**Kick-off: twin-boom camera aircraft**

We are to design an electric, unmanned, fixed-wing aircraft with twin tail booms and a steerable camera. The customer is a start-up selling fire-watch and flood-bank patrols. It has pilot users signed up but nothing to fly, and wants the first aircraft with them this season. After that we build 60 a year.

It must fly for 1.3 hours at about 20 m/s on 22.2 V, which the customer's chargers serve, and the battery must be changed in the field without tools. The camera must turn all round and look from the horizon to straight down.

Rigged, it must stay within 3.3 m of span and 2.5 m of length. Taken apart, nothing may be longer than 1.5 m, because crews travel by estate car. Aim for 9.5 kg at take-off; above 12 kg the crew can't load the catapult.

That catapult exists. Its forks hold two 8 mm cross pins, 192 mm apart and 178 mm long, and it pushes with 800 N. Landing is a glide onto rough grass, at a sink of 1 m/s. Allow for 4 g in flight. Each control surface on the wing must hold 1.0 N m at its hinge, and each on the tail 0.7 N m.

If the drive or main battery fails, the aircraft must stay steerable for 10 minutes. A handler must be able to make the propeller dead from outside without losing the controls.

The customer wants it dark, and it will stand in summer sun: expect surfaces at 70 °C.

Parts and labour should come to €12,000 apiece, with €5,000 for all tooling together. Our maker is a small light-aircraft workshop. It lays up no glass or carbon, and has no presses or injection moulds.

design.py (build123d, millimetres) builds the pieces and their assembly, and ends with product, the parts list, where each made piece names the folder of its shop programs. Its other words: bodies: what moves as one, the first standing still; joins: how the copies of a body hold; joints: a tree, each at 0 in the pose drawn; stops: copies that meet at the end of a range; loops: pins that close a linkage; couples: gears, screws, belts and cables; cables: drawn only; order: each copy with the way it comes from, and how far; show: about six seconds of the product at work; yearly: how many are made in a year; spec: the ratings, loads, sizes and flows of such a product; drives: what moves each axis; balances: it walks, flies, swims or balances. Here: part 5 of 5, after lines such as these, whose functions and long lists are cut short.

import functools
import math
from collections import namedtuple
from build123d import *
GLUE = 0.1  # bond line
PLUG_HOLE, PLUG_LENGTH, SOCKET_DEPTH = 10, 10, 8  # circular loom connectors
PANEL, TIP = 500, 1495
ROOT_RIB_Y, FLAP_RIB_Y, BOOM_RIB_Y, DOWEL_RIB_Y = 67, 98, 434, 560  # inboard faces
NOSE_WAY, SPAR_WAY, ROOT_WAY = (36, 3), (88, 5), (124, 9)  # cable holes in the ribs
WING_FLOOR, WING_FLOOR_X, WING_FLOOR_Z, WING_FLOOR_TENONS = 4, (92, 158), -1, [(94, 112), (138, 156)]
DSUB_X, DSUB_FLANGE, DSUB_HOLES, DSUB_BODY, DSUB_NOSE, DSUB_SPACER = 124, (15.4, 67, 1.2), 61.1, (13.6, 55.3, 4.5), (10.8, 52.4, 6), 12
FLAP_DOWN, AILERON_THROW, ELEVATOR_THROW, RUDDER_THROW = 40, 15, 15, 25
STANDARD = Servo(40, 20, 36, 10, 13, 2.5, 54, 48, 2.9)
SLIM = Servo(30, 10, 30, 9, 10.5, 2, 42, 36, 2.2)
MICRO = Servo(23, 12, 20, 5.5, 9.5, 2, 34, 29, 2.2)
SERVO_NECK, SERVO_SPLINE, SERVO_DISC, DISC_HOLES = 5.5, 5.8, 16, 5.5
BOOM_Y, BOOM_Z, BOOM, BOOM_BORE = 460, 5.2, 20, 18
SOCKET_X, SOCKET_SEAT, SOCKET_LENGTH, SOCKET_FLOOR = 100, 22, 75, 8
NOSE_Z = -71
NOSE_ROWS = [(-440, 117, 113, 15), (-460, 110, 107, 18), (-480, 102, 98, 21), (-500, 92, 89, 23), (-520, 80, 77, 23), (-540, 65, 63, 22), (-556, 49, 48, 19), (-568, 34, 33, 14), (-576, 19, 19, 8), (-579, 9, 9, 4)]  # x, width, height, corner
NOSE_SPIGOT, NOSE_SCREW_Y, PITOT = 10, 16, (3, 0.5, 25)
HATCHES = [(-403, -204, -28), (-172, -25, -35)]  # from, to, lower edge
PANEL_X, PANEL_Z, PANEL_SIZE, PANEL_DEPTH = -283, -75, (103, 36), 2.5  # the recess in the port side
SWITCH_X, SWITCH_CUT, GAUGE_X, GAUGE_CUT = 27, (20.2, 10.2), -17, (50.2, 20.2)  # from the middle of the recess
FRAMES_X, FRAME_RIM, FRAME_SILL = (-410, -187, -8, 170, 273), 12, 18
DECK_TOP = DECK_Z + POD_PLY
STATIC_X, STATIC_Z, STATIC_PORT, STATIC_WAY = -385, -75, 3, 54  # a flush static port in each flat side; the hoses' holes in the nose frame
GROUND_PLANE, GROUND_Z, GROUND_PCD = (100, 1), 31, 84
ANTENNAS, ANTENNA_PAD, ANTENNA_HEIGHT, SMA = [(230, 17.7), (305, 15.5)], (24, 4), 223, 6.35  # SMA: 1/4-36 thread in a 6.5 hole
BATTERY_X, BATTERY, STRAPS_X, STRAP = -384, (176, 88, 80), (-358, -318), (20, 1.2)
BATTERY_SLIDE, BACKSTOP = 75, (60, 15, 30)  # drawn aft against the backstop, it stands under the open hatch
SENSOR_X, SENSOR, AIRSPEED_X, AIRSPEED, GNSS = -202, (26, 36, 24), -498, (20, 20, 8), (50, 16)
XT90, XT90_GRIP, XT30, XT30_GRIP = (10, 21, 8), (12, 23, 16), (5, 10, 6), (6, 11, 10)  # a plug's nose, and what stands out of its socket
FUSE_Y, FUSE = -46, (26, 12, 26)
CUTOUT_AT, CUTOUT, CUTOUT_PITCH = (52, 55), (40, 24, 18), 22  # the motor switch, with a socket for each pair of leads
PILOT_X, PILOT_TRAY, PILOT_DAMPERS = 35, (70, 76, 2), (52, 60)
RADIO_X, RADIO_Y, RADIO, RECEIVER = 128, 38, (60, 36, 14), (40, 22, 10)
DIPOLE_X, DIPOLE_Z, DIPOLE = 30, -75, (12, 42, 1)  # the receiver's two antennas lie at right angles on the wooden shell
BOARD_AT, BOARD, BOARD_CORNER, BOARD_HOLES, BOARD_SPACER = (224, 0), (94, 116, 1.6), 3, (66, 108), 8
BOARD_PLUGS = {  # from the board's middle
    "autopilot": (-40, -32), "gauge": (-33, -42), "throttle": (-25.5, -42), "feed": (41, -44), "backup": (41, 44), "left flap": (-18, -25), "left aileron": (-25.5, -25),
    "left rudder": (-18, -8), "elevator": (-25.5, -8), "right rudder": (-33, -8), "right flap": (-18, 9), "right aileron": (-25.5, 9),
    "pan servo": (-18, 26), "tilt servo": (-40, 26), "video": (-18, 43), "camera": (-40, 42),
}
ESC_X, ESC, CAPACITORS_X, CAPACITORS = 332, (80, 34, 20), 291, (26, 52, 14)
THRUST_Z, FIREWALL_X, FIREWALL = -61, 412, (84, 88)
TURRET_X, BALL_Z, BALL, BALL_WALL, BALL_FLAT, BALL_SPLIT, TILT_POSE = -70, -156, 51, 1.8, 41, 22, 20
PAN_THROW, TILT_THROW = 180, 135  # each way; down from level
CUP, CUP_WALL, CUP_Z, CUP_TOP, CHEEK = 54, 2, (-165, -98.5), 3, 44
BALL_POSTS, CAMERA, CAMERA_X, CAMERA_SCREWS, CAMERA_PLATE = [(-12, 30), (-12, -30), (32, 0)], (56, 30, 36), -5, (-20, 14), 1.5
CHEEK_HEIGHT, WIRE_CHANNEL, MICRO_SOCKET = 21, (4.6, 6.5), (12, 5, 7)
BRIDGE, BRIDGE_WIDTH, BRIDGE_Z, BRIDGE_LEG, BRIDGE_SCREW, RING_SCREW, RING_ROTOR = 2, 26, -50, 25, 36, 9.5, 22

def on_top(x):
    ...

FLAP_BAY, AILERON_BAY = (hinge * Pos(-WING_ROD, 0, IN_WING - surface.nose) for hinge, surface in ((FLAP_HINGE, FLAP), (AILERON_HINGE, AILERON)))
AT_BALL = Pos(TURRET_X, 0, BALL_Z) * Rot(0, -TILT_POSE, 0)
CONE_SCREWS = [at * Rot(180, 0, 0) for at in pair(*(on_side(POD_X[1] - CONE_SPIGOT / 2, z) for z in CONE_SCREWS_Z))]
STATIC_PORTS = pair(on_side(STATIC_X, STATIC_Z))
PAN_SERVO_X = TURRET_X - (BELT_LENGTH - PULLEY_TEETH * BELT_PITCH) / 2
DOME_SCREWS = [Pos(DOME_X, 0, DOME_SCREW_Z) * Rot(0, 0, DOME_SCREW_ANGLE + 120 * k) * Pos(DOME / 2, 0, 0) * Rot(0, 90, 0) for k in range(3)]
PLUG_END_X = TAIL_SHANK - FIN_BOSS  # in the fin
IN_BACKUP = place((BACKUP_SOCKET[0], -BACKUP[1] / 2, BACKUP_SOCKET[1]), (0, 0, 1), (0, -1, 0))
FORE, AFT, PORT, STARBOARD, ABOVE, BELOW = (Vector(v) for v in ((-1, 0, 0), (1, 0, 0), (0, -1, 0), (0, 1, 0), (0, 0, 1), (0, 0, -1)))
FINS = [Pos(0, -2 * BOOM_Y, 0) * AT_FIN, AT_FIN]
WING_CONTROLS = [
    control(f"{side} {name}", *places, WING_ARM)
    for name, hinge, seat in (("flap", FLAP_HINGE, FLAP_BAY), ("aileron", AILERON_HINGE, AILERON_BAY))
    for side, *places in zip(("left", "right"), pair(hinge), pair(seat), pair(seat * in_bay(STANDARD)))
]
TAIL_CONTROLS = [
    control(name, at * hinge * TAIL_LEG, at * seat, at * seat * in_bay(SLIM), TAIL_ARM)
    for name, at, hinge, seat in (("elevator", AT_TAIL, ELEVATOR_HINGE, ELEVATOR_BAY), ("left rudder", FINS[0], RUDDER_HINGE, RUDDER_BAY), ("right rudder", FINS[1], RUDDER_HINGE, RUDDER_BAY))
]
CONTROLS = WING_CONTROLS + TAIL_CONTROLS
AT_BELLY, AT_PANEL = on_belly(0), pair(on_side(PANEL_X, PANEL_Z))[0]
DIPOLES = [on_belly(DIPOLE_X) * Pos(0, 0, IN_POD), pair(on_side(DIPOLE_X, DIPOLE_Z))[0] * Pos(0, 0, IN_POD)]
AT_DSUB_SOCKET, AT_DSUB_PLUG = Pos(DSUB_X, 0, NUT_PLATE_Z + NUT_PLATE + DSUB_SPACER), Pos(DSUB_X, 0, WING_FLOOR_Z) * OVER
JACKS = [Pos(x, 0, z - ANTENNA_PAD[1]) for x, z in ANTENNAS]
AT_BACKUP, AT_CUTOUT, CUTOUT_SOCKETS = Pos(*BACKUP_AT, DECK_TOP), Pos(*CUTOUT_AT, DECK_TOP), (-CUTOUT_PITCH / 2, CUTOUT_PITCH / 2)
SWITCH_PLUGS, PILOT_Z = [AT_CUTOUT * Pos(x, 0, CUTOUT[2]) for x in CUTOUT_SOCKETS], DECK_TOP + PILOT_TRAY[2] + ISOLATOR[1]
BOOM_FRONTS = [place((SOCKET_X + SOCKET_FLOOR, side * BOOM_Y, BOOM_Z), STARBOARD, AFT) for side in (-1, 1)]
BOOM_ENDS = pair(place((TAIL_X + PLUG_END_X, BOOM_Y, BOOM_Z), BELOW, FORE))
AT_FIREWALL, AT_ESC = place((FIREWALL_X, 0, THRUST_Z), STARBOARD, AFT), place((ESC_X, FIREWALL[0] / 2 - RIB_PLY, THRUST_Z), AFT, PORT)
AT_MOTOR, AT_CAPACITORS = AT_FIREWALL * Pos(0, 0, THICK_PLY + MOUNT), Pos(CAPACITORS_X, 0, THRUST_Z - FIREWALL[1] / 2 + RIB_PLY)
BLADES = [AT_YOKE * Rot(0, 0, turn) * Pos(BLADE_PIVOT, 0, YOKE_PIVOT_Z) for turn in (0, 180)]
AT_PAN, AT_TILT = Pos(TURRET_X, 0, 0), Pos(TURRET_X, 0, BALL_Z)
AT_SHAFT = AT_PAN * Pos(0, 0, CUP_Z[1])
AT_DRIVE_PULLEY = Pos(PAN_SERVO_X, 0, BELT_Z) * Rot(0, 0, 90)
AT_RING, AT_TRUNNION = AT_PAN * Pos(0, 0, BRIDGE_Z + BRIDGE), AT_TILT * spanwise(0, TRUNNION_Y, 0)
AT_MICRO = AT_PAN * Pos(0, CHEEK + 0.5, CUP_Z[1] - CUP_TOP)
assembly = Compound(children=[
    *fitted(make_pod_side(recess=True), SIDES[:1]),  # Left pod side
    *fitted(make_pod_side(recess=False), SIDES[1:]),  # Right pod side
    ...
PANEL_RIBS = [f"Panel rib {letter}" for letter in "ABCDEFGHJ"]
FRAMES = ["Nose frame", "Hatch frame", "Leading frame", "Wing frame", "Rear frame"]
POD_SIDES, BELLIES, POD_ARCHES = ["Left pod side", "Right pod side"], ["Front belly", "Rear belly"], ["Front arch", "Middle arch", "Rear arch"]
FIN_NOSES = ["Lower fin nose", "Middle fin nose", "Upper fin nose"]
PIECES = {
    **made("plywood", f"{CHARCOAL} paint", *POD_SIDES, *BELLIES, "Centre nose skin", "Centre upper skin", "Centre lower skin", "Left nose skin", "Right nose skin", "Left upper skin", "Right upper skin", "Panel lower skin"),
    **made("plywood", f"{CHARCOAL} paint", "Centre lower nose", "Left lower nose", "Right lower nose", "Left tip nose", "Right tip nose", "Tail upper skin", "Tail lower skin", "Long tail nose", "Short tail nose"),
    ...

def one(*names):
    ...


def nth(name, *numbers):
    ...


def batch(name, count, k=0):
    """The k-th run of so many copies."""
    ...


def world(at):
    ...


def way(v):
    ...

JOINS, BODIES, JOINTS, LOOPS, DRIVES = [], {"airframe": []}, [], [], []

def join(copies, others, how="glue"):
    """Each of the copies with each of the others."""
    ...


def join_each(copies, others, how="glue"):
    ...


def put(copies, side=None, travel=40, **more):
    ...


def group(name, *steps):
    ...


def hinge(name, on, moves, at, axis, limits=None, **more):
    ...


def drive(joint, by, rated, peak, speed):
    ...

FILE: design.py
def control_steps(k, surface, riblets, wire, fixed, limits):
    """Joints, joins and order for the k-th control surface; gives the steps that build its groups and those that fit them."""
    c, (kind, n) = CONTROLS[k], ("Wing", k) if k < 4 else ("Tail", k - 4)
    horn, servo, arm, rod = ([f"{kind} {name}-{n + 1}"] for name in ("horn", "servo", "servo arm", "pushrod"))
    cover = nth("Tail servo cover", n + 1) if k > 3 else nth(("Left", "Right")[k % 2] + " servo cover", k // 2 + 1)
    clevises, locks, pins, nuts = (batch(name, 2, k) for name in ("Clevis", "Rod nut", "Clevis screw", "Clevis nut"))
    axis, out, shaft = Plane(c.horn).y_dir, -Plane(c.bay).z_dir, Plane(c.servo).z_dir
    BODIES.update({c.name: surface + riblets + horn, f"{c.name} arm": arm, f"{c.name} rod": rod + clevises + locks + pins + nuts})
    hinge(c.name, "airframe", c.name, c.horn, axis, limits)
    # Arm and rod follow the surface through the loop and are given no range; a servo turns 60 degrees each way
    hinge(f"{c.name} servo", "airframe", f"{c.name} arm", c.servo, axis)
    hinge(f"{c.name} clevis", f"{c.name} arm", f"{c.name} rod", c.clevises[0], axis)
    LOOPS.append({"between": [f"{c.name} rod", c.name], "at": world(c.clevises[1]), "axis": way(axis)})
    drive(c.name, servo + arm, *((1.0, 1.5, 300) if k < 4 else (0.7, 1.1, 400)))
    join(riblets + horn, surface), join(horn, riblets[-1:]), join(wire, fixed)
    rod_way, down, outboard = Plane(c.clevises[0]).x_dir, -Plane(c.horn).z_dir, -axis if k in (0, 2) else axis
    ahead = -Plane(c.horn).x_dir - down / 10  # midway between the skin's two sides, so that a riblet's glue isn't wiped off
    groups = [
        group(c.name, put(surface), *([put(riblets, ahead, 70)] if riblets else []), put(horn, down)),
        group(f"{c.name} drive", put(cover), put(servo + arm, -out), put(batch(f"{kind} servo screw", 2, n), shaft)),
        group(f"{c.name} rod", put(rod), put(locks[:1], -rod_way), put(clevises[:1], -rod_way), put(locks[1:], rod_way), put(clevises[1:], rod_way)),
    ]
    hang = [put([f"@{c.name}"], Plane(c.horn).x_dir if k < 5 else AFT, 90), put(wire, outboard, 900)]
    link = [put([f"@{c.name} drive"], out), put(batch("Cover screw", 4, k), out), put([f"@{c.name} rod"], down), put(pins, shaft, 12), put(nuts, -shaft, 12)]
    return groups, hang + link


def pod_steps():
    walls, bellies, corners, arches = one(*POD_SIDES), one(*BELLIES), batch("Pod corner", 2), one(*POD_ARCHES)
    frames, rails, longerons, floors = one(*FRAMES), batch("Side rail", 2), batch("Longeron", 2), one("Battery tray", "Turret deck", "Avionics floor")
    on_floor, top, panel = one("Telemetry radio", "Video transmitter", "Receiver", "Motor switch"), Plane(on_top(0)), Plane(AT_PANEL).z_dir
    on_tray, inward = one("Current sensor", "Branch fuse", "Airspeed sensor"), Plane(AT_BELLY).z_dir
    pad_nuts, keel_nuts, pins, ports, dipoles = batch("Tee nut", 4), nth("Tee nut", 5, 6), batch("Launch pin", 2), batch("Static port", 2), batch("Receiver antenna", 2)
    sides, lids, trays, balls, plugs = batch("Motor box side", 2), batch("Motor box lid", 2), batch("Autopilot tray", 2), batch("Damping ball", 4), batch("Switch plug", 2)
    join(rails + longerons + corners + walls, frames), join(floors, longerons), join(pins, rails), join(bellies + one("Skid pad"), corners), join(one("Keel"), corners[1:])
    join_each(walls, rails), join_each(walls, longerons), join_each(walls, corners), join_each(walls, ports), join_each(longerons, corners), join(dipoles[1:] + one("Service panel"), walls[:1])
    join(frames[:2] + one("Keel"), bellies[:1]), join(frames[2:] + dipoles[:1] + one("Skid pad"), bellies[1:])
    join_each(arches, frames), join(arches, walls)  # by elastic polyurethane glue, as ASA grows more than wood
    join(one("Keel"), frames[:2] + keel_nuts), join(one("Skid pad"), frames[3:] + pad_nuts), join(floors[2:], frames[3:])
    join(one("Nut plate"), rails), join(batch("Wing socket", 4) + nth("Insert M3", 11, 12), one("Nut plate")), join_each(batch("Hatch ledge", 2), frames[1:])
    join(batch("Insert M3", 4), floors[1:2]), join(batch("Insert M3", 4, 1) + trays[:1], floors[2:]), join(balls, trays, "snap"), join(nth("Insert M3", 9, 10) + one("Battery backstop"), floors[:1])
    for k in (0, 1):
        join(batch("Magnet", 2, 2 + k), nth("Hatch ledge", k + 1))
    join(on_floor, floors[2:]), join(on_tray, floors[:1]), join(one("Autopilot"), trays[1:]), join(one("Capacitor pack"), lids[:1])  # by foam tape, which peels off
    join(plugs, one("Motor switch"), "press")  # held by their sprung contacts and pulled by hand
    join(one("Arming switch", "Battery gauge"), one("Service panel"))  # by their own snap wings, which aren't drawn
    join(one("Controller strap"), one("Speed controller") + sides[1:], "tie")  # closed by hook and loop
    join(sides, lids), join(sides + lids, frames[4:] + one("Firewall")), join(batch("Insert M4", 4), one("Firewall")), join(nth("Antenna jack", 2), one("Tail cone"))
    return [
        group("nut plate", put(one("Nut plate")), put(batch("Wing socket", 4), BELOW), put(nth("Insert M3", 11, 12), ABOVE)),
        group("keel", put(one("Keel")), put(keel_nuts, inward)),
        group("skid pad", put(one("Skid pad")), put(pad_nuts, inward)),
        group("skeleton", put(longerons[:1]), put(frames[1:], STARBOARD, 170), put(longerons[1:], STARBOARD), put(floors, ABOVE, 150), put(frames[:1], FORE, 120),
              put(batch("Insert M3", 10) + on_floor + on_tray + one("Battery backstop"), ABOVE, 150), put(one("Battery stop"), ABOVE), put(batch("Stop screw", 2), ABOVE), put(["@keel"], BELOW), put(["@skid pad"], BELOW), put(corners, -inward),
              put(rails[:1], PORT), put(["@nut plate"], STARBOARD, 170), put(rails[1:], STARBOARD),
              put(batch("Hatch ledge", 2), -top.x_dir), put(batch("Magnet", 4, 1), top.z_dir)),
        group("motor box", put(sides[1:]), put(one("Speed controller"), PORT), put(one("Controller strap"), in_place="tied"), put(lids, PORT, 90), put(one("Capacitor pack"), PORT, 90), put(sides[:1], PORT),
              put(one("Firewall"), AFT), put(batch("Insert M4", 4), AFT)),
        group("autopilot", put(trays[:1]), put(balls, ABOVE), put(trays[1:], ABOVE), put(one("Autopilot"), ABOVE)),
        put(["@skeleton"]), put(pins, STARBOARD, 190), put(walls[:1], PORT), put(walls[1:], STARBOARD), put(bellies, -inward), put(arches, ABOVE), put(["@motor box"], AFT),
        put(one("Service panel"), path=[[0, 30, 0], [0, 0, 130]]), put(one("Arming switch", "Battery gauge"), -panel),
        *(put([port], path=[[0, inboard, 0], [0, 0, 100]]) for port, inboard in zip(ports, (20, -20))),
        put(dipoles[:1], ABOVE, 170), put(dipoles[1:], path=[[0, 20, 0], [0, 0, 130]]),
        put(batch("Board spacer", 4) + batch("Connector spacer", 2), ABOVE, 140),
        put(one("Power board"), path=[[0, 0, 25], [-10, 0, 0], [0, 0, 120]]), put(one("Pod connector"), ABOVE, 140),
        put(nth("Pillar screw", *range(5, 11)), ABOVE, 140), put(["@autopilot"], ABOVE, 140), put(plugs, path=[[0, 0, 10], [0, -5, 0], [0, 0, 110]]),
    ]


def turret_steps():
    outers, inners, ring = batch("Pan bearing outer ring", 2), batch("Pan bearing inner ring", 2), one("Slip ring", "Slip ring rotor")
    tilt_bearing, tilt_servo, ahead = one("Tilt bearing outer ring", "Tilt bearing inner ring"), one("Tilt servo", "Tilt servo disc"), -Plane(AT_BALL).x_dir
    liner, locks, connector = one("Trunnion sleeve"), batch("Trunnion screw", 2), one("Yoke socket", "Ball plug")
    BODIES["yoke"] = inners + liner + locks + connector + batch("Shaft screw", 3) + nth("Disc screw", 3, 4) + one("Pan shaft", "Cable sleeve", "Pan pulley", "Pulley screw", "Slip ring rotor", "Turret yoke", "Trunnion", "Tilt bearing inner ring", "Tilt servo disc")
    BODIES["drive pulley"] = one("Pan servo disc", "Drive pulley") + nth("Disc screw", 1, 2)
    BODIES["ball"] = batch("Cap screw", 3) + batch("Tilt servo screw", 2) + batch("Camera screw", 2) + one("Ball shell", "Ball cap", "Tilt bearing outer ring", "Tilt servo", "Camera", "Camera plate", "Lens hood", "Window")
    hinge("pan", "airframe", "yoke", AT_SHAFT, ABOVE, (-PAN_THROW, PAN_THROW))
    hinge("pan servo", "airframe", "drive pulley", AT_DRIVE_PULLEY, ABOVE)
    hinge("tilt", "yoke", "ball", AT_TILT, STARBOARD, (TILT_POSE - TILT_THROW, TILT_POSE))
    drive("pan", one("Pan servo", "Pan servo disc"), 0.3, 1.5, 120), drive("tilt", tilt_servo[::-1], 0.15, 0.3, 120)
    join(one("Turret collar"), one("Turret deck")), join(outers, one("Pan housing"), "press"), join(inners, one("Pan shaft"), "press"), join(ring[1:] + one("Cable sleeve"), one("Pan shaft"))
    join(tilt_bearing[:1], one("Ball cap")), join(tilt_bearing[1:], one("Trunnion"), "press"), join(liner, one("Trunnion")), join(one("Lens hood"), one("Ball shell", "Window"))
    join(connector[:1], one("Turret yoke")), join(connector[1:], connector[:1], "press")  # held by its sprung contacts and pulled by hand
    return [
        # The shaft is pressed into the lower bearing while the housing is open, against a tube on the inner ring. The upper bearing follows
        # under a sleeve that bears on both its rings, with the shaft's flange and the housing on one stepped anvil, so that no force passes the balls.
        group("pan unit", put(one("Turret base")), put(one("Pan housing"), ABOVE), put(batch("Housing screw", 3), BELOW),
              put(outers[:1] + inners[:1], ABOVE), put(one("Pan shaft"), BELOW, 50), put(one("Bearing spacer"), ABOVE), put(outers[1:] + inners[1:], ABOVE), put(one("Cable sleeve"), BELOW),
              put(one("Pan pulley"), ABOVE), put(one("Pulley screw"), AFT), put(one("Pan servo", "Pan servo disc"), BELOW),
              put(one("Tension plate"), ABOVE), put(one("Belt"), ABOVE), put(one("Drive pulley"), ABOVE), put(nth("Disc screw", 1, 2), ABOVE), put(batch("Tension screw", 2), BELOW),
              put(one("Slip ring bridge"), ABOVE, 50), put(batch("Bridge screw", 2), ABOVE, 50), put(ring, ABOVE), put(batch("Ring screw", 2), ABOVE)),
        group("trunnion", put(one("Trunnion")), put(liner, PORT), put(tilt_bearing, PORT)),
        group("camera", put(one("Camera")), put(one("Camera plate"), STARBOARD), put(batch("Camera screw", 2), STARBOARD)),
        # The wires are threaded through the trunnion while the ball is open, and their contacts then go into the plug's housing.
        group("ball cap", put(one("Ball cap")), put(["@trunnion"], STARBOARD)),
        group("ball", put(one("Ball shell")), put(tilt_servo[:1], STARBOARD, 80), put(batch("Tilt servo screw", 2), STARBOARD, 80), put(tilt_servo[1:], PORT), put(["@camera"], STARBOARD, 60),
              put(["@ball cap"], STARBOARD), put(batch("Cap screw", 3), STARBOARD), put(one("Lens hood"), ahead), put(one("Window"), ahead)),
        put(one("Turret collar"), path=[[0, 0, 42], [-31, 0, 0], [0, 0, 140]]), put(batch("Damper", 4), ABOVE, 140),
        put(["@pan unit"], path=[[0, 0, 35], [-13, 0, 0], [0, 0, 130]]), put(batch("Pillar screw", 4), ABOVE, 130),
        put(one("Turret yoke"), BELOW, 70), put(batch("Shaft screw", 3), BELOW, 80), *(put([half], path=[[0, 0, -8], [0, -30, 0], [0, 0, -70]]) for half in connector),
        put(["@ball"], BELOW, 80), put(locks, STARBOARD), put(nth("Disc screw", 3, 4), PORT),
    ]


def centre_wing_steps():
    spar, roots, caps, skins = one("Centre spar"), batch("Root rib", 2), batch("Centre spar cap", 2), one("Centre lower skin", "Centre upper skin", "Centre nose skin", "Centre lower nose")
    edge, stringers, bushes, groups, flaps = one("Centre leading edge"), batch("Centre stringer", 4), batch("Cable bush", 2), [], []
    frame = [put(spar), put(roots[:1], PORT, 480), put(one("Wing floor"), STARBOARD, 160), put(roots[1:], STARBOARD, 480),
             put(bushes[:1], PORT), put(bushes[1:], STARBOARD), put(one("Wing connector"), BELOW), put(batch("Connector screw", 2), ABOVE)]
    for k, out in enumerate((PORT, STARBOARD)):
        end, flap_spar, socket = (nth(name, k + 1) for name in ("Flap end rib", "Flap spar", "Boom socket"))
        hinged, inner, outer, supports = (batch(name, 2, k) for name in ("Flap hinge rib", "Inner boom rib", "Outer boom rib", "Socket support"))
        join(inner[:1], inner[1:]), join(outer[:1], outer[1:])
        join([roots[k]] + end + hinged + inner + outer, spar + caps + edge + skins), join(supports, inner + outer + socket), join(flap_spar, hinged + end + inner[:1] + skins[:2])
        join(batch("Centre stringer", 2, k), end + hinged + skins[1:2]), join(nth("Key pin", k + 1), socket, "press")
        join(nth("Loom socket", k + 1), outer), join(nth("Loom socket", k + 3), socket), join(nth("Wing servo frame", k + 1), skins[:1])
        built, fit = control_steps(k, nth("Flap", k + 1), batch("Flap riblet", 5, k), nth("Flap hinge wire", k + 1), end, (0, FLAP_DOWN))
        groups += [*built, group(f"boom socket {k + 1}", put(socket), put(supports + nth("Loom socket", k + 3) + nth("Key pin", k + 1), FORE, 70))]
        frame += [put(end + hinged + inner[:1], out, 420), put(inner[1:], out, 80), put([f"@boom socket {k + 1}"], out, 80), put(outer[:1], out), put(outer[1:], out), put(nth("Loom socket", k + 1), out), put(flap_spar, AFT)]
        flaps += fit
    # Skins, caps and flap spars close the wing into a torsion box.
    join(one("Wing floor"), roots), join_each(bushes, roots), join(caps[:1], skins[1:3]), join(caps[1:], skins[::3]), join(edge, skins[2:]), join(skins[:1], skins[1:2])
    join(one("Front fairing", "Dome ring"), skins[2:3]), join(one("Rear fairing", "Dome ring"), skins[1:2])
    join(nth("Antenna jack", 1), one("Rear fairing")), join(batch("Dome insert", 3), one("Dome ring"))
    return [
        *groups, group("rear fairing", put(one("Rear fairing")), put(nth("Antenna jack", 1), BELOW)),
        group("dome ring", put(one("Dome ring")), *(put(nth("Dome insert", k), Plane(at).z_dir, 15) for k, at in enumerate(DOME_SCREWS, 1))),
        group("centre wing", *frame, put(caps[:1], ABOVE), put(caps[1:], BELOW), put(edge, FORE), put(skins[3:], BELOW), put(skins[:1], BELOW), put(nth("Wing servo frame", 1, 2), ABOVE), put(stringers, ABOVE),
              put(skins[1:2], ABOVE), put(skins[2:3], ABOVE), put(one("Front fairing"), ABOVE + FORE), put(["@rear fairing"], ABOVE), put(["@dome ring"], ABOVE), *flaps),
    ]


def panel_steps(k):
    side, out = (("Left", PORT), ("Right", STARBOARD))[k]
    web, sleeve, dowel, spar, lower, winglet, tip = (nth(name, k + 1) for name in ("Spar web", "Joiner sleeve", "Wing dowel", "Aileron spar", "Panel lower skin", "Winglet", "Tip cap"))
    all_ribs, caps, pins, upper, nose = [f"{name}-{k + 1}" for name in PANEL_RIBS], batch("Panel spar cap", 2, k), batch("Winglet pin", 2, k), one(f"{side} upper skin"), one(f"{side} nose skin")
    stringer, riblet, plug, frame, tip_nose = nth("Panel stringer", k + 1), nth("Tip riblet", k + 1), nth("Loom plug", k + 1), nth("Wing servo frame", k + 3), one(f"{side} tip nose")
    edge, lower_nose = nth("Panel leading edge", k + 1), one(f"{side} lower nose")
    join(all_ribs, web + caps + lower + upper), join(all_ribs + riblet, edge + lower_nose), join(caps + riblet, web), join_each(caps, upper + lower), join(caps[1:] + edge, lower_nose)
    join(all_ribs[:-1] + riblet + caps[:1] + edge, nose), join(all_ribs[-1:] + riblet + caps[:1] + edge, tip_nose)
    join(sleeve, all_ribs[:3]), join(dowel, all_ribs[:2]), join(spar, all_ribs[3:7] + lower + upper), join(stringer, all_ribs[:5] + upper), join(lower, upper)
    join(plug, all_ribs[:1]), join(frame, lower), join(winglet, all_ribs[-1:] + pins + tip), join(pins, all_ribs[-1:])
    groups, aileron = control_steps(k + 2, nth("Aileron", k + 1), batch("Aileron riblet", 7, k), nth("Aileron hinge wire", k + 1), [all_ribs[2], all_ribs[7]], (-AILERON_THROW, AILERON_THROW))
    return [
        *groups,
        group(f"{side.lower()} panel", put(web), put(all_ribs, ABOVE), put(sleeve + dowel + plug, -out, 180), put(stringer + caps[:1], ABOVE), put(caps[1:], BELOW), put(spar, AFT), put(riblet, FORE, 80),
              put(edge, FORE, 60), put(lower_nose, BELOW), put(lower, BELOW), put(frame, ABOVE), *(put(skin, ABOVE) for skin in (upper, nose, tip_nose)), *aileron, put(pins, out), put(winglet, out), put(tip, out)),
    ]


def boom_steps(k):
    """Both booms are alike. Ferrules and plugs are bonded in a jig that is a copy of the wing's and the fin's sockets, which clocks them by key pin and tail screw."""
    tube, front, rear, plugs = nth("Boom", k + 1), nth("Front ferrule", k + 1), nth("Tail ferrule", k + 1), nth("Loom plug", k + 3, k + 5)
    join(front + rear, tube), join_each(plugs, front + rear)
    return group(f"boom {k + 1}", put(tube), put(front, FORE, 60), put(rear, AFT, 60), put(plugs[:1], FORE), put(plugs[1:], AFT))


def tail_steps():
    spar, all_ribs, caps, fins, sheets = one("Tail spar"), batch("Tail rib", 4), batch("Tail spar cap", 2), one("Left fin", "Right fin"), one("Tail upper skin", "Tail lower skin")
    edge, servo_ribs, noses = one("Tail leading edge"), batch("Servo rib", 2), [nth("Long tail nose", k + 1) + batch("Short tail nose", 4, k) for k in (0, 1)]
    join(all_ribs + servo_ribs, spar + caps + edge + sheets + one("Elevator spar")), join(fins, spar + edge + sheets), join_each(caps, sheets), join(one("Elevator spar"), sheets)
    join(one("Tail servo frame"), sheets[1:] + servo_ribs)
    for cap, row, ends in zip(caps, noses, (fins, fins[::-1])):
        join([cap] + edge, row), join(servo_ribs, row[:1]), join_each(row[2::2], ends)
    groups, fit = control_steps(4, one("Elevator"), batch("Elevator riblet", 7), one("Elevator hinge wire"), fins, (-ELEVATOR_THROW, ELEVATOR_THROW))
    for k, fin_ in enumerate(fins):
        panels, socket = [f"{name}-{k + 1}" for name in FIN_NOSES], nth("Loom socket", k + 5) + nth("Tail socket", k + 1)
        join(panels + socket, [fin_])
        built, rudder = control_steps(k + 5, nth("Rudder", k + 1), [], nth("Rudder hinge wire", k + 1), [fin_], (-RUDDER_THROW, RUDDER_THROW))
        groups += [*built, group(f"fin {k + 1}", put([fin_]), *(put([copy], FORE, 100) for copy in panels + socket), *rudder)]
    return [
        *groups,
        group("tail", put(spar), put(all_ribs[:2] + servo_ribs + all_ribs[2:], STARBOARD, 740), put(caps[:1], ABOVE), put(caps[1:], BELOW), put(one("Elevator spar"), AFT), put(["@fin 1"], PORT, 60), put(["@fin 2"], STARBOARD, 60),
              put(sheets[1:], BELOW), put(one("Tail servo frame"), ABOVE), put(sheets[:1], ABOVE), put(edge, FORE), *(put([copy], side) for row, side in zip(noses, (ABOVE, BELOW)) for copy in row), *fit),
    ]


def propeller_steps():
    motor, blades = one("Motor stator", "Motor rotor"), batch("Propeller blade", 2)
    BODIES["propeller"] = motor[1:] + one("Propeller yoke") + batch("Yoke screw", 2) + batch("Blade screw", 2) + batch("Blade nut", 2)
    hinge("propeller", "airframe", "propeller", AT_MOTOR, AFT), drive("propeller", motor, 1.5, 1.8, 45000)
    pivots = []
    for k, at in enumerate(BLADES, 1):
        BODIES[f"blade {k}"] = nth("Propeller blade", k)
        hinge(f"fold {k}", "propeller", f"blade {k}", at, -Plane(at).y_dir, (0, 90), holds_by="load")  # thrown out by the spin, folded by the airstream
        pivots += [put(nth("Blade screw", k), Plane(at).y_dir), put(nth("Blade nut", k), -Plane(at).y_dir)]
    return [
        group("motor", put(motor), put(one("Motor mount"), FORE), put(batch("Motor screw", 4), FORE)),
        put(["@motor"], AFT, 90), put(batch("Mount screw", 4), AFT, 90),
        group("tail cone", put(one("Tail cone")), put(nth("Antenna jack", 2), path=[[0, 0, -45], [-60, 0, 0]])),
        put(["@tail cone"], AFT, 230), *(put(nth("Cone screw", k), Plane(at).z_dir, 15) for k, at in enumerate(CONE_SCREWS, 1)),
    ], [
        group("propeller", put(one("Propeller yoke")), put(blades, AFT), *pivots),
        put(["@propeller"], AFT), put(batch("Yoke screw", 2), AFT),
    ]


def closing_steps():
    join(batch("Battery strap", 2), one("Battery", "Battery tray"), "tie"), join(one("Backup strap"), one("Backup battery", "Turret deck"), "tie")  # closed by hook and loop
    join_each(one("Battery plug", "Backup plug"), one("Current sensor", "Backup battery"), "press")  # held by their sprung contacts and pulled by hand
    join(one("Satellite receiver"), one("Ground plane"))  # by foam tape
    join(one("Pitot tube"), one("Nose cap")), join(one("Battery gate"), one("Battery tray"), "rests")
    steps, belly = [], -Plane(AT_BELLY).z_dir
    for k, (name, (start, _, _), angle) in enumerate(zip(("Front hatch", "Rear hatch"), HATCHES, (11, 22))):
        fittings, magnets, grip = nth("Hatch tongue", k + 1) + nth("Hatch catch", k + 1), batch("Magnet", 2, k), nth("Hatch grip", k + 1)
        join(fittings + grip, one(name))  # by elastic polyurethane glue
        join(magnets, fittings[1:]), join_each(magnets, batch("Magnet", 2, k + 2), "magnet")
        steps += [group(name.lower(), put(one(name)), put(fittings, BELOW, 60), put(grip, STARBOARD), put(magnets, -Plane(on_top(0)).z_dir, 60)),
                  put([f"@{name.lower()}"], turn={"at": world(on_top(start)), "axis": way(PORT), "angle": angle}, path=[[7, 0, 1.5], [0, 0, 70]])]
    return [
        group("dome", put(one("Ground plane")), put(one("Satellite receiver"), ABOVE), put(one("Dome"), ABOVE), put(batch("Ground plane screw", 3), BELOW)),
        group("nose", put(one("Nose cap")), put(one("Pitot tube"), FORE)),
        put(["@dome"], ABOVE), *(put(nth("Dome screw", k), Plane(at).z_dir, 15) for k, at in enumerate(DOME_SCREWS, 1)), put(one("Telemetry antenna", "Video antenna"), ABOVE),
        group("main skids", put(one("Skid bow")), *(step for k, out in enumerate((PORT, STARBOARD)) for step in (put(nth("Skid", k + 1), out), put(batch("Skid screw", 2, k), out), put(batch("Skid nut", 2, k), -out)))),
        put(["@nose"], FORE, 110), put(["@main skids"], belly), put(batch("Nose screw", 2) + one("Nose skid"), belly), put(batch("Nose skid screw", 2), belly), put(batch("Bow screw", 4), belly, 140),
        put(one("Battery"), path=[[0, 0, 0.5], [BATTERY_SLIDE, 0, 0], [0, 0, 130]]), put(batch("Battery strap", 2), in_place="tied"),
        put(one("Battery gate"), ABOVE, 120), put(one("Battery plug"), path=[[0, 0, 10], [-40, 0, 0], [0, 0, 100]]),
        put(one("Backup battery"), path=[[0, 0, 22], [9, 0, 0], [0, 0, 110]]), put(one("Backup strap"), in_place="tied"), put(one("Backup plug"), path=[[0, -10, 0], [0, 0, 110]]),
        *steps,
    ]


MOTOR_STEPS, PROPELLER_STEPS = propeller_steps()
ORDER = [
    *pod_steps(), *turret_steps(), *MOTOR_STEPS, *centre_wing_steps(), *panel_steps(0), *panel_steps(1), boom_steps(0), boom_steps(1), *tail_steps(),
    put(["@centre wing"], ABOVE, 60), put(batch("Wing washer", 4), ABOVE), put(batch("Wing bolt", 4), ABOVE, 60),
    put(["@boom 1"], AFT, 200), put(["@boom 2"], AFT, 200), put(nth("Joiner", 1), PORT, 160), put(nth("Joiner", 2), STARBOARD, 160), put(nth("Joiner bolt", 1, 2), BELOW),
    put(["@left panel"], PORT, 160), put(["@right panel"], STARBOARD, 160), put(nth("Joiner bolt", 3, 4), BELOW), put(["@tail"], AFT, 90), put(batch("Tail screw", 2), BELOW),
    *closing_steps(), *PROPELLER_STEPS,
]


def cable(d, colour, *corners, on="airframe", in_ball=0):
    """Straight runs between corners, with a bend of 3.5 diameters' radius or more at each. So many of the last corners tilt with the ball."""
    points = [c.position if isinstance(c, Location) else Vector(c) for c in corners]
    runs = [b - a for a, b in zip(points, points[1:])]
    through = [(points[0], runs[0])]
    for at, a, b in zip(points[1:], runs, runs[1:]):
        back = max(3.5 * d * math.tan(math.radians(a.get_angle(b)) / 2), min(2 * d, 0.3 * a.length, 0.3 * b.length))
        through += [(at - a.normalized() * back, a), (at + b.normalized() * back, b)]
    through.append((points[-1], runs[-1]))
    return {"d": d, "finish": f"{colour} rubber", "through": [["ball" if len(through) - k < 2 * in_ball else on, world(at), way(run)] for k, (at, run) in enumerate(through)]}


def lead(*corners):
    """A servo's three wires side by side: ground, supply and pulse."""
    points, aside = [c.position if isinstance(c, Location) else Vector(c) for c in corners], Vector(0.9, 0.9, 0.9)
    ends = {0: (points[1] - points[0]).normalized(), len(points) - 1: (points[-1] - points[-2]).normalized()}
    shifts = [aside - ends[k] * aside.dot(ends[k]) if k in ends else aside for k in range(len(points))]
    return [cable(1.2, colour, *(p + s * k for p, s in zip(points, shifts))) for k, colour in ((-1, "brown"), (0, "red"), (1, "orange"))]

def from_board(plug, z, dy=0):
    """Up from one of the board's sockets to the height z."""
    x, y = BOARD_AT[0] + BOARD_PLUGS[plug][0], BOARD_AT[1] + BOARD_PLUGS[plug][1] + dy
    return (x, y, DECK_TOP + BOARD_SPACER + BOARD[2]), (x, y, z)


def lane(y, z, end=120):
    """Along the pod's side, over the turret's base; from aft to fore."""
    return (end, y, z), (FRAMES_X[1] + 45, y, z)


def bundle(*corners):
    """The lines of eight thin wires that keep their places, in two rows, round every bend."""
    points = [Vector(TURRET_X + x, y, z) for x, y, z in corners]
    ways, lines = [(b - a).normalized() for a, b in zip(points, points[1:])], []
    for shift in (AFT * 0.9 * (k - 1.5) + STARBOARD * row for row in (-0.45, 0.45) for k in range(4)):
        lines.append([points[0] + shift])
        for at, a, b in zip(points[1:], ways, ways[1:] + ways[-1:]):
            mitre = shift - a * (shift.dot(a + b) / a.dot(a + b))
            lines[-1].append(at + mitre)
            shift = mitre - b * mitre.dot(b)
    return lines


def ball_wires():
    """Eight of the slip ring's leads run over the ball to the yoke's socket. From its plug, a loop that lets the ball down by 80 leads through the trunnion:
    supply, ground and pulse to the tilt servo; supply, ground, video and a serial pair to the camera."""
    colours, y, over, channel = ("brown", "red", "orange", "black", "red", "yellow", "green", "blue"), AT_MICRO.position.Y, AT_MICRO.position.Z - 1.8, CHEEK + WIRE_CHANNEL[1] - 1.1
    plug = AT_MICRO.position.Z - MICRO_SOCKET[2] - 3
    from_ring = bundle((0, 0, AT_RING.position.Z + 8 - GLUE - RING_ROTOR), (0, 0, over), (0, y - MICRO_SOCKET[1] / 2, over))
    loop = [(0, y, plug), (0, y, plug - 5), (-20, y, plug - 5), (-20, y, plug - 14), (20, y, plug - 14), (20, y, plug - 23), (0, y, plug - 23), (0, y, plug - 29)]
    to_ball = sorted(bundle(*loop, (0, channel, plug - 35), (0, channel, BALL_Z), (0, CAMERA[1] / 2, BALL_Z)), key=lambda line: (-round(line[-1].Z, 1), line[-1].X))
    to_servo = [(AT_BALL * Pos(c)).position for c in ((4, 27, 27), (4, -23, 27), (4, -23, MICRO.width / 2))]
    for line in to_ball[:3]:
        line[-1:] = [Vector(line[-1].X, to_servo[0].Y, line[-1].Z), *(at + AFT * (line[-1].X - TURRET_X) for at in to_servo)]
    return [cable(0.8, colour, *line, on="yoke") for colour, line in zip(colours, from_ring)] + [cable(0.8, colour, *line, on="yoke", in_ball=4 if k < 3 else 1) for k, (colour, line) in enumerate(zip(colours, to_ball))]


DSUB_TOP, DSUB_BOTTOM = WING_FLOOR_Z + DSUB_BODY[2], AT_DSUB_SOCKET.position.Z - DSUB_BODY[2]


def to_wing(plug, y, k):
    """A servo's loom from the board to the pod's connector; k counts those that share a row of sockets, from aft."""
    x, z = DSUB_X + 4 * (1 - k), -46 - 5 * k
    return cable(2.6, "black", *from_board(plug, z), (x, y, z), (x, y, DSUB_BOTTOM))


def wing_cables(k):
    """The ways from the wing's connector through the ribs and the boom on one side."""
    side, (way_x, way_z) = (-1, 1)[k], ROOT_WAY
    hand = lambda *corners: [(x, side * y, z) for x, y, z in corners]
    lead_end = lambda c, servo, x: (c.servo * Pos(x, 0, -SERVO_NECK - servo.height - 12), c.servo * Pos(x, 0, -SERVO_NECK - servo.height))
    nose, in_fin, rudder = lambda y: (NOSE_WAY[0], y, NOSE_WAY[1]), lambda *corners: [FINS[k] * Pos(c) for c in corners], TAIL_CONTROLS[k + 1].servo
    to_root = lambda dx: ((DSUB_X + dx, 17, DSUB_TOP), (DSUB_X + dx, 17, way_z), (way_x + dx, FLAP_RIB_Y + 12, way_z - 1))
    return [
        *lead(*hand(*to_root(3)), *lead_end(WING_CONTROLS[k], STANDARD, -24)),
        *lead(*hand(*to_root(-3), (96, 118, 11), (76, 126, 17.3), (50, 138, 17.3), nose(200), nose(PANEL - SOCKET_DEPTH))),
        *lead(*hand(nose(PANEL + PLUG_LENGTH), nose(680), (50, 830, 4), (58, 895, 4.5), (112, 955, 4.5)), *lead_end(WING_CONTROLS[k + 2], STANDARD, -22)),
        cable(3.2, "black", *hand((DSUB_X, 9, DSUB_TOP), (DSUB_X, 9, 16), (way_x, 40, 16), (way_x, 60, way_z + 3.6), (way_x, 120, way_z + 3.6), (SPAR_WAY[0], 185, SPAR_WAY[1]), (SPAR_WAY[0], BOOM_Y, BOOM_Z), (SOCKET_X, BOOM_Y, BOOM_Z))),
        cable(3.2, "black", BOOM_FRONTS[k] * Pos(0, 0, PLUG_LENGTH), BOOM_ENDS[k] * Pos(0, 0, PLUG_LENGTH)),
        *lead(*in_fin((PLUG_END_X + SOCKET_DEPTH, 0, 1.5), (86, 0, 1.5), (78, -1, 60)), rudder * Pos(20, -2, -30), rudder * Pos(SLIM.length / 2 - SLIM.offset, -2, -30)),
    ]


# Supply: 22.2 V (25.2 when full) from the battery to the current sensor, on 8 AWG leads. There it divides:
#   through the motor switch and its 80 A fuse, on 8 AWG, to the speed controller (34 V, 100 A), and on 10 AWG to the motor (64 A rated, 77 A peak);
#     the capacitor pack at the controller's input holds the ringing of those leads to about 1 V;
#   through a 15 A fuse to the power board, which draws 6.3 A with every servo stalled. A 125 mA fuse at that inlet feeds the gauge.
# Backup: a 14.8 V pack on the board's second inlet. Each inlet has a 10 A fuse and series diodes, so the backup idles while the battery is up. If a motor fault
#   shorts the battery or trips its protection, the backup carries the whole board (9.5 A with every servo stalled) for a glide of 15 minutes at 25 W.
# Power board, six stages of 5 A that each limit their own current: 8 V for the left and 8 V for the right flap and aileron (1.65 A each at stall); 8 V for elevator
#   and rudders (1.6 A each); 8 V for pan (1.65 A) and tilt (0.45 A) alone; 12 V for camera and video transmitter (0.6 A); 5 V for the autopilot (1.2 A), which feeds
#   receiver, telemetry radio, satellite receiver, air data and current sensors. A 2 A fuse guards each of the two supplies that pass the slip ring.
# Each servo has its driver and encoder inside, and its own supply, ground and pulse contacts all the way from the board: the flaps through the wing's connector,
#   the ailerons also through the panel plugs, the tail also through the booms' plugs, tilt through the slip ring and the yoke's plug.
#   The autopilot sets the camera's zoom and focus by a serial pair that takes the same way. The speed controller brakes the motor.
# Stop: the arming switch opens the motor switch, which takes the battery off the speed controller while the servos stay alive; the two packs' plugs isolate all.
# Grey and black looms hold several cores, hoses are drawn as white cables, and the plugs at the board and the boxed units aren't drawn
ESC_Y, ESC_FRONT, SENSOR_AFT = AT_ESC.position.Y - ESC[2] / 2, ESC_X - ESC[0] / 2, SENSOR_X + SENSOR[0] / 2
POWER_Z = -48  # the motor's leads run along the starboard side at this height


def from_switch(k, dy):
    """Up from one pole of the motor switch's inlet (0) or outlet (1)."""
    top = (SWITCH_PLUGS[k] * Pos(0, dy, XT90_GRIP[2])).position
    return top, (top.X, top.Y, POWER_Z)


def from_backup(dx):
    """Out of one pole of the backup's plug, and up."""
    end = (AT_BACKUP * IN_BACKUP * Pos(0, 0, XT30_GRIP[2])).position + AFT * dx
    return end, end + PORT * 8, end + PORT * 8 + ABOVE * (20 - dx)


CABLES = [
    *(cable(6.5, colour, (BATTERY_X + BATTERY[0] / 2, y, -41), (SENSOR_X, y, -41), (SENSOR_X, y, DECK_TOP + SENSOR[2] + 16)) for colour, y in (("red", 5), ("black", -5))),
    *(cable(6.5, colour, (SENSOR_X + x, SENSOR[1] / 2, -97), (SENSOR_X + x, y, -97), (SENSOR_X + x, y, POWER_Z), (-20, y, POWER_Z), *from_switch(0, -x)[::-1]) for colour, x, y in (("red", -5, 48.5), ("black", 5, 41.5))),
    *(cable(6.5, colour, *from_switch(1, dy), (125, y, POWER_Z), (215, y, -60), (260, ESC_Y, THRUST_Z + z), (ESC_FRONT, ESC_Y, THRUST_Z + z)) for colour, dy, y, z in (("red", 5, 47, 9), ("black", -5, 40, -9))),
    *(cable(2.4, colour, (ESC_FRONT - 9, y, AT_CAPACITORS.position.Z + CAPACITORS[2]), (ESC_FRONT - 9, ESC_Y - 7, THRUST_Z + z), (ESC_FRONT, ESC_Y - 7, THRUST_Z + z)) for colour, y, z in (("red", 8, 9), ("black", ESC_Y - 7, -9))),
    *(cable(5.5, "black", (ESC_X + ESC[0] / 2, ESC_Y, THRUST_Z + z), (420, ESC_Y, THRUST_Z + z), (428, math.sqrt(23**2 - z**2), THRUST_Z + z)) for z in (-6, 0, 6)),
    *(cable(2.2, colour, *from_board("feed", -76, dy), (240, dy - 55, -76), (165, dy - 55, -76), *lane(dy - 45, -76, 148), *down, (SENSOR_AFT, *down[-1][1:]))
      for colour, dy, down in (("red", 2.5, [(-178, FUSE_Y, -85)]), ("black", -2.5, [(-160, -49, -84), (-172, -14, -101)]))),
    *(cable(2.2, colour, *from_board("backup", -78, dy), (240, y, -78), (165, y, -78), (100, y, -68), (-110, y, -68), *from_backup(-dy)[::-1]) for colour, dy, y in (("red", -2.5, 35), ("black", 2.5, 37.5))),
    cable(2.2, "red", (SENSOR_X, FUSE_Y + FUSE[1] / 2, -96), (SENSOR_X, -SENSOR[1] / 2, -96)),
    cable(2, "grey", (PILOT_X - 35, -15, -82), (-12, -15, -82), (-40, -34, -74), *lane(-34, -74)[1:], (-172, -10, -88), (SENSOR_AFT, -10, -88)),
    cable(2, "grey", (PILOT_X - 35, 15, -82), (-12, 15, -82), (-22, 22, -39), (-40, 47, -39), (-205, 47, -39), (-235, STATIC_WAY, -50), (-380, STATIC_WAY, STATIC_Z + 6), (-415, STATIC_WAY, STATIC_Z + 6),
          (-476, 47, STATIC_Z + 6), (AIRSPEED_X, 32, -84), (AIRSPEED_X, 22, -102), (AIRSPEED_X, AIRSPEED[1] / 2, -102)),
    # The pitot's hose, 4 x 2.5, lies in a loop, so that it can be pushed onto the sensor with the nose cap drawn off.
    cable(4, "white", (NOSE_ROWS[-1][0] + PITOT[2], 0, NOSE_Z), (-540, 0, NOSE_Z), (-516, 20, -48), (-480, 20, -42), (-480, -20, -42), (-522, -20, -60), (-529, 0, -100), (AIRSPEED_X - AIRSPEED[0] / 2, 0, -102)),
    *(cable(3, "white", at * Pos(-3, 0, 7.5), (-415, side * STATIC_WAY, STATIC_Z), (-476, side * 47.5, STATIC_Z), (-490, side * 25, STATIC_Z), (AIRSPEED_X, side * 2, STATIC_Z - 6), (AIRSPEED_X, side * 2, DECK_TOP + AIRSPEED[2]))
      for at, side in zip(STATIC_PORTS, (-1, 1))),
    *(cable(1.4, "white", AT_PANEL * Pos(SWITCH_X + SWITCH_CUT[0] / 2 - GLUE, k, 8), (-225, -56, PANEL_Z - k), (-192, -50, PANEL_Z - k), (-192, 31, PANEL_Z - k),
            (-45, 31, PANEL_Z - k), (-18, 50, -80 - k), (10, 52, -97 - k), (CUTOUT_AT[0] - CUTOUT[0] / 2, 52, -97 - k)) for k in (-1, 1)),
    cable(2.2, "grey", *from_board("gauge", -66), (160, -46, -62), *lane(-48, -62), (-200, -48, -62), (-225, -55, -62), AT_PANEL * Pos(GAUGE_X + 18, -13.5, 8), AT_PANEL * Pos(GAUGE_X + 8, GLUE - GAUGE_CUT[1] / 2, 8)),
    cable(5, "grey", *from_board("autopilot", -58), (110, -32, -58), (PILOT_X + 25, 0, -58), (PILOT_X + 25, 0, -79)),
    cable(2, "grey", (PILOT_X + 35, -14, -82), (87, -14, -82), (88, -30, -98), (RADIO_X - RADIO[0] / 2, -30, -98)),
    *lead((PILOT_X + 35, 4, -82), (88, 4, -82), (96, 4, -101), (RADIO_X - RECEIVER[0] / 2, 4, -101)),
    cable(1.2, "black", (RADIO_X - RECEIVER[0] / 2, -2, -102), (DIPOLE_X, -2, -102), DIPOLES[0] * Pos(0, -2, DIPOLE[2])),
    cable(1.2, "black", (RADIO_X - RECEIVER[0] / 2, -7, -102), (76, -7, -102), (76, -48, -102), (DIPOLE_X, -56, DIPOLE_Z), DIPOLES[1] * Pos(0, 0, DIPOLE[2])),
    # The satellite receiver's lead lies in a loop, so that the dome can be laid aside to reach the wing bolts.
    cable(2, "black", (DSUB_X, 0, GROUND_Z + GROUND_PLANE[1]), (DSUB_X, 0, 24.5), (148, 0, 24.5), (148, -24, 24.5), (104, -24, 24.5), (104, 0, 22), (DSUB_X, 0, 13), (DSUB_X, 0, DSUB_TOP)),
    cable(2, "black", (DSUB_X, 17, DSUB_BOTTOM), (DSUB_X, 17, -50), (PILOT_X + 25, 12, -62), (PILOT_X + 25, 12, -79)),
    cable(1.8, "black", JACKS[0] * Pos(0, 0, -8), (ANTENNAS[0][0], 0, -1), (200, 0, 0), (160, -20, 12.5), (DSUB_X, -23, 12.5), (DSUB_X, -23, DSUB_TOP)),
    cable(2.5, "black", (DSUB_X, -23, DSUB_BOTTOM), (DSUB_X, -23, DECK_TOP + RADIO[2])),
    cable(2.5, "black", JACKS[1] * Pos(0, 0, -8), (ANTENNAS[1][0], 0, -8), (260, 0, -8), (205, 53.5, -35), (180, 53.5, -46), (135, 53.5, -46), (135, 53.5, DECK_TOP + RADIO[2])),
    cable(2.4, "grey", *from_board("video", -80), (185, 51, -80), (150, 51, -80), (150, 51, DECK_TOP + RADIO[2])),
    cable(2, "white", *from_board("throttle", -70), (225, -42, -70), (268, ESC_Y - 6, THRUST_Z), (ESC_FRONT, ESC_Y - 6, THRUST_Z)),
    *lead(*from_board("pan servo", -54), (190, 32, -54), (-162, 32, -54), (-162, 0, -54), (-162, 0, -113), (PAN_SERVO_X - STANDARD.width / 2, 0, -113)),
    *(cable(2.6, "grey", *from_board(plug, -74), (160, y, -70), (135, y, -42), (60, y, -42), (-30, y - 20, -16), (TURRET_X, y - 25.5, -16), AT_RING * Pos(0, y - 25.5, 20)) for plug, y in (("tilt servo", 24), ("camera", 27))),
    *(to_wing(plug, y, k) for y, plugs in ((-17, ("left flap", "left aileron")), (-8, ("left rudder", "elevator", "right rudder")), (9, ("right flap", "right aileron"))) for k, plug in enumerate(plugs)),
    *ball_wires(),
    *lead(*(FINS[1] * Pos(c) for c in ((PLUG_END_X + SOCKET_DEPTH, 0, -1.5), (83, 0, -1.5), (80, -340, 0))), TAIL_CONTROLS[0].servo * Pos(-4, -3.5, -60), TAIL_CONTROLS[0].servo * Pos(-4, -3, -SERVO_NECK - SLIM.height)),
    *wing_cables(0), *wing_cables(1),
]

product = {
    "name": "Twin-boom camera UAV",
    "yearly": 60,
    "balances": True,
    "pieces": PIECES,
    "bodies": BODIES,
    "joins": JOINS,
    "joints": JOINTS,
    "stops": [{"joint": f"fold {k}", "at": at, "between": [f"Propeller blade-{k}", "Propeller yoke-1"]} for k in (1, 2) for at in (0, 90)],
    "loops": LOOPS,
    "couples": [{"follows": "pan servo", "drive": "pan", "between": one("Drive pulley", "Pan pulley"), "belt": "Belt-1"}],
    "drives": DRIVES,
    "cables": CABLES,
    "order": ORDER,
    "show": [
        {"move": {"propeller": 720, "left flap": FLAP_DOWN, "right flap": FLAP_DOWN, "elevator": -ELEVATOR_THROW, "tilt": TILT_POSE}, "seconds": 1.2},
        {"move": {"propeller": 1440, "left flap": 0, "right flap": 0, "elevator": ELEVATOR_THROW, "pan": 90, "tilt": -25}, "seconds": 1.2, "steady": True},
        {"move": {"propeller": 2160, "left aileron": -AILERON_THROW, "right aileron": AILERON_THROW, "left rudder": -RUDDER_THROW, "right rudder": -RUDDER_THROW, "elevator": 0, "pan": 170}, "seconds": 1.2, "steady": True},
        {"move": {"propeller": 2880, "left aileron": AILERON_THROW, "right aileron": -AILERON_THROW, "left rudder": RUDDER_THROW, "right rudder": RUDDER_THROW, "pan": -60, "tilt": -70}, "seconds": 1.6, "steady": True},
        {"move": {"propeller": 3240, "left aileron": 0, "right aileron": 0, "left rudder": 0, "right rudder": 0, "pan": 0, "tilt": 0}, "seconds": 1},
        {"move": {"fold 1": 90, "fold 2": 90}, "seconds": 0.6},
    ],
    "spec": {"grams": 9500, "size": [2196, 3000, None], "volts": 22.2, "run_hours": 1.3, "loads": [{"joint": c.name, "newton_metres": 1.0 if c in WING_CONTROLS else 0.7} for c in CONTROLS]},
}
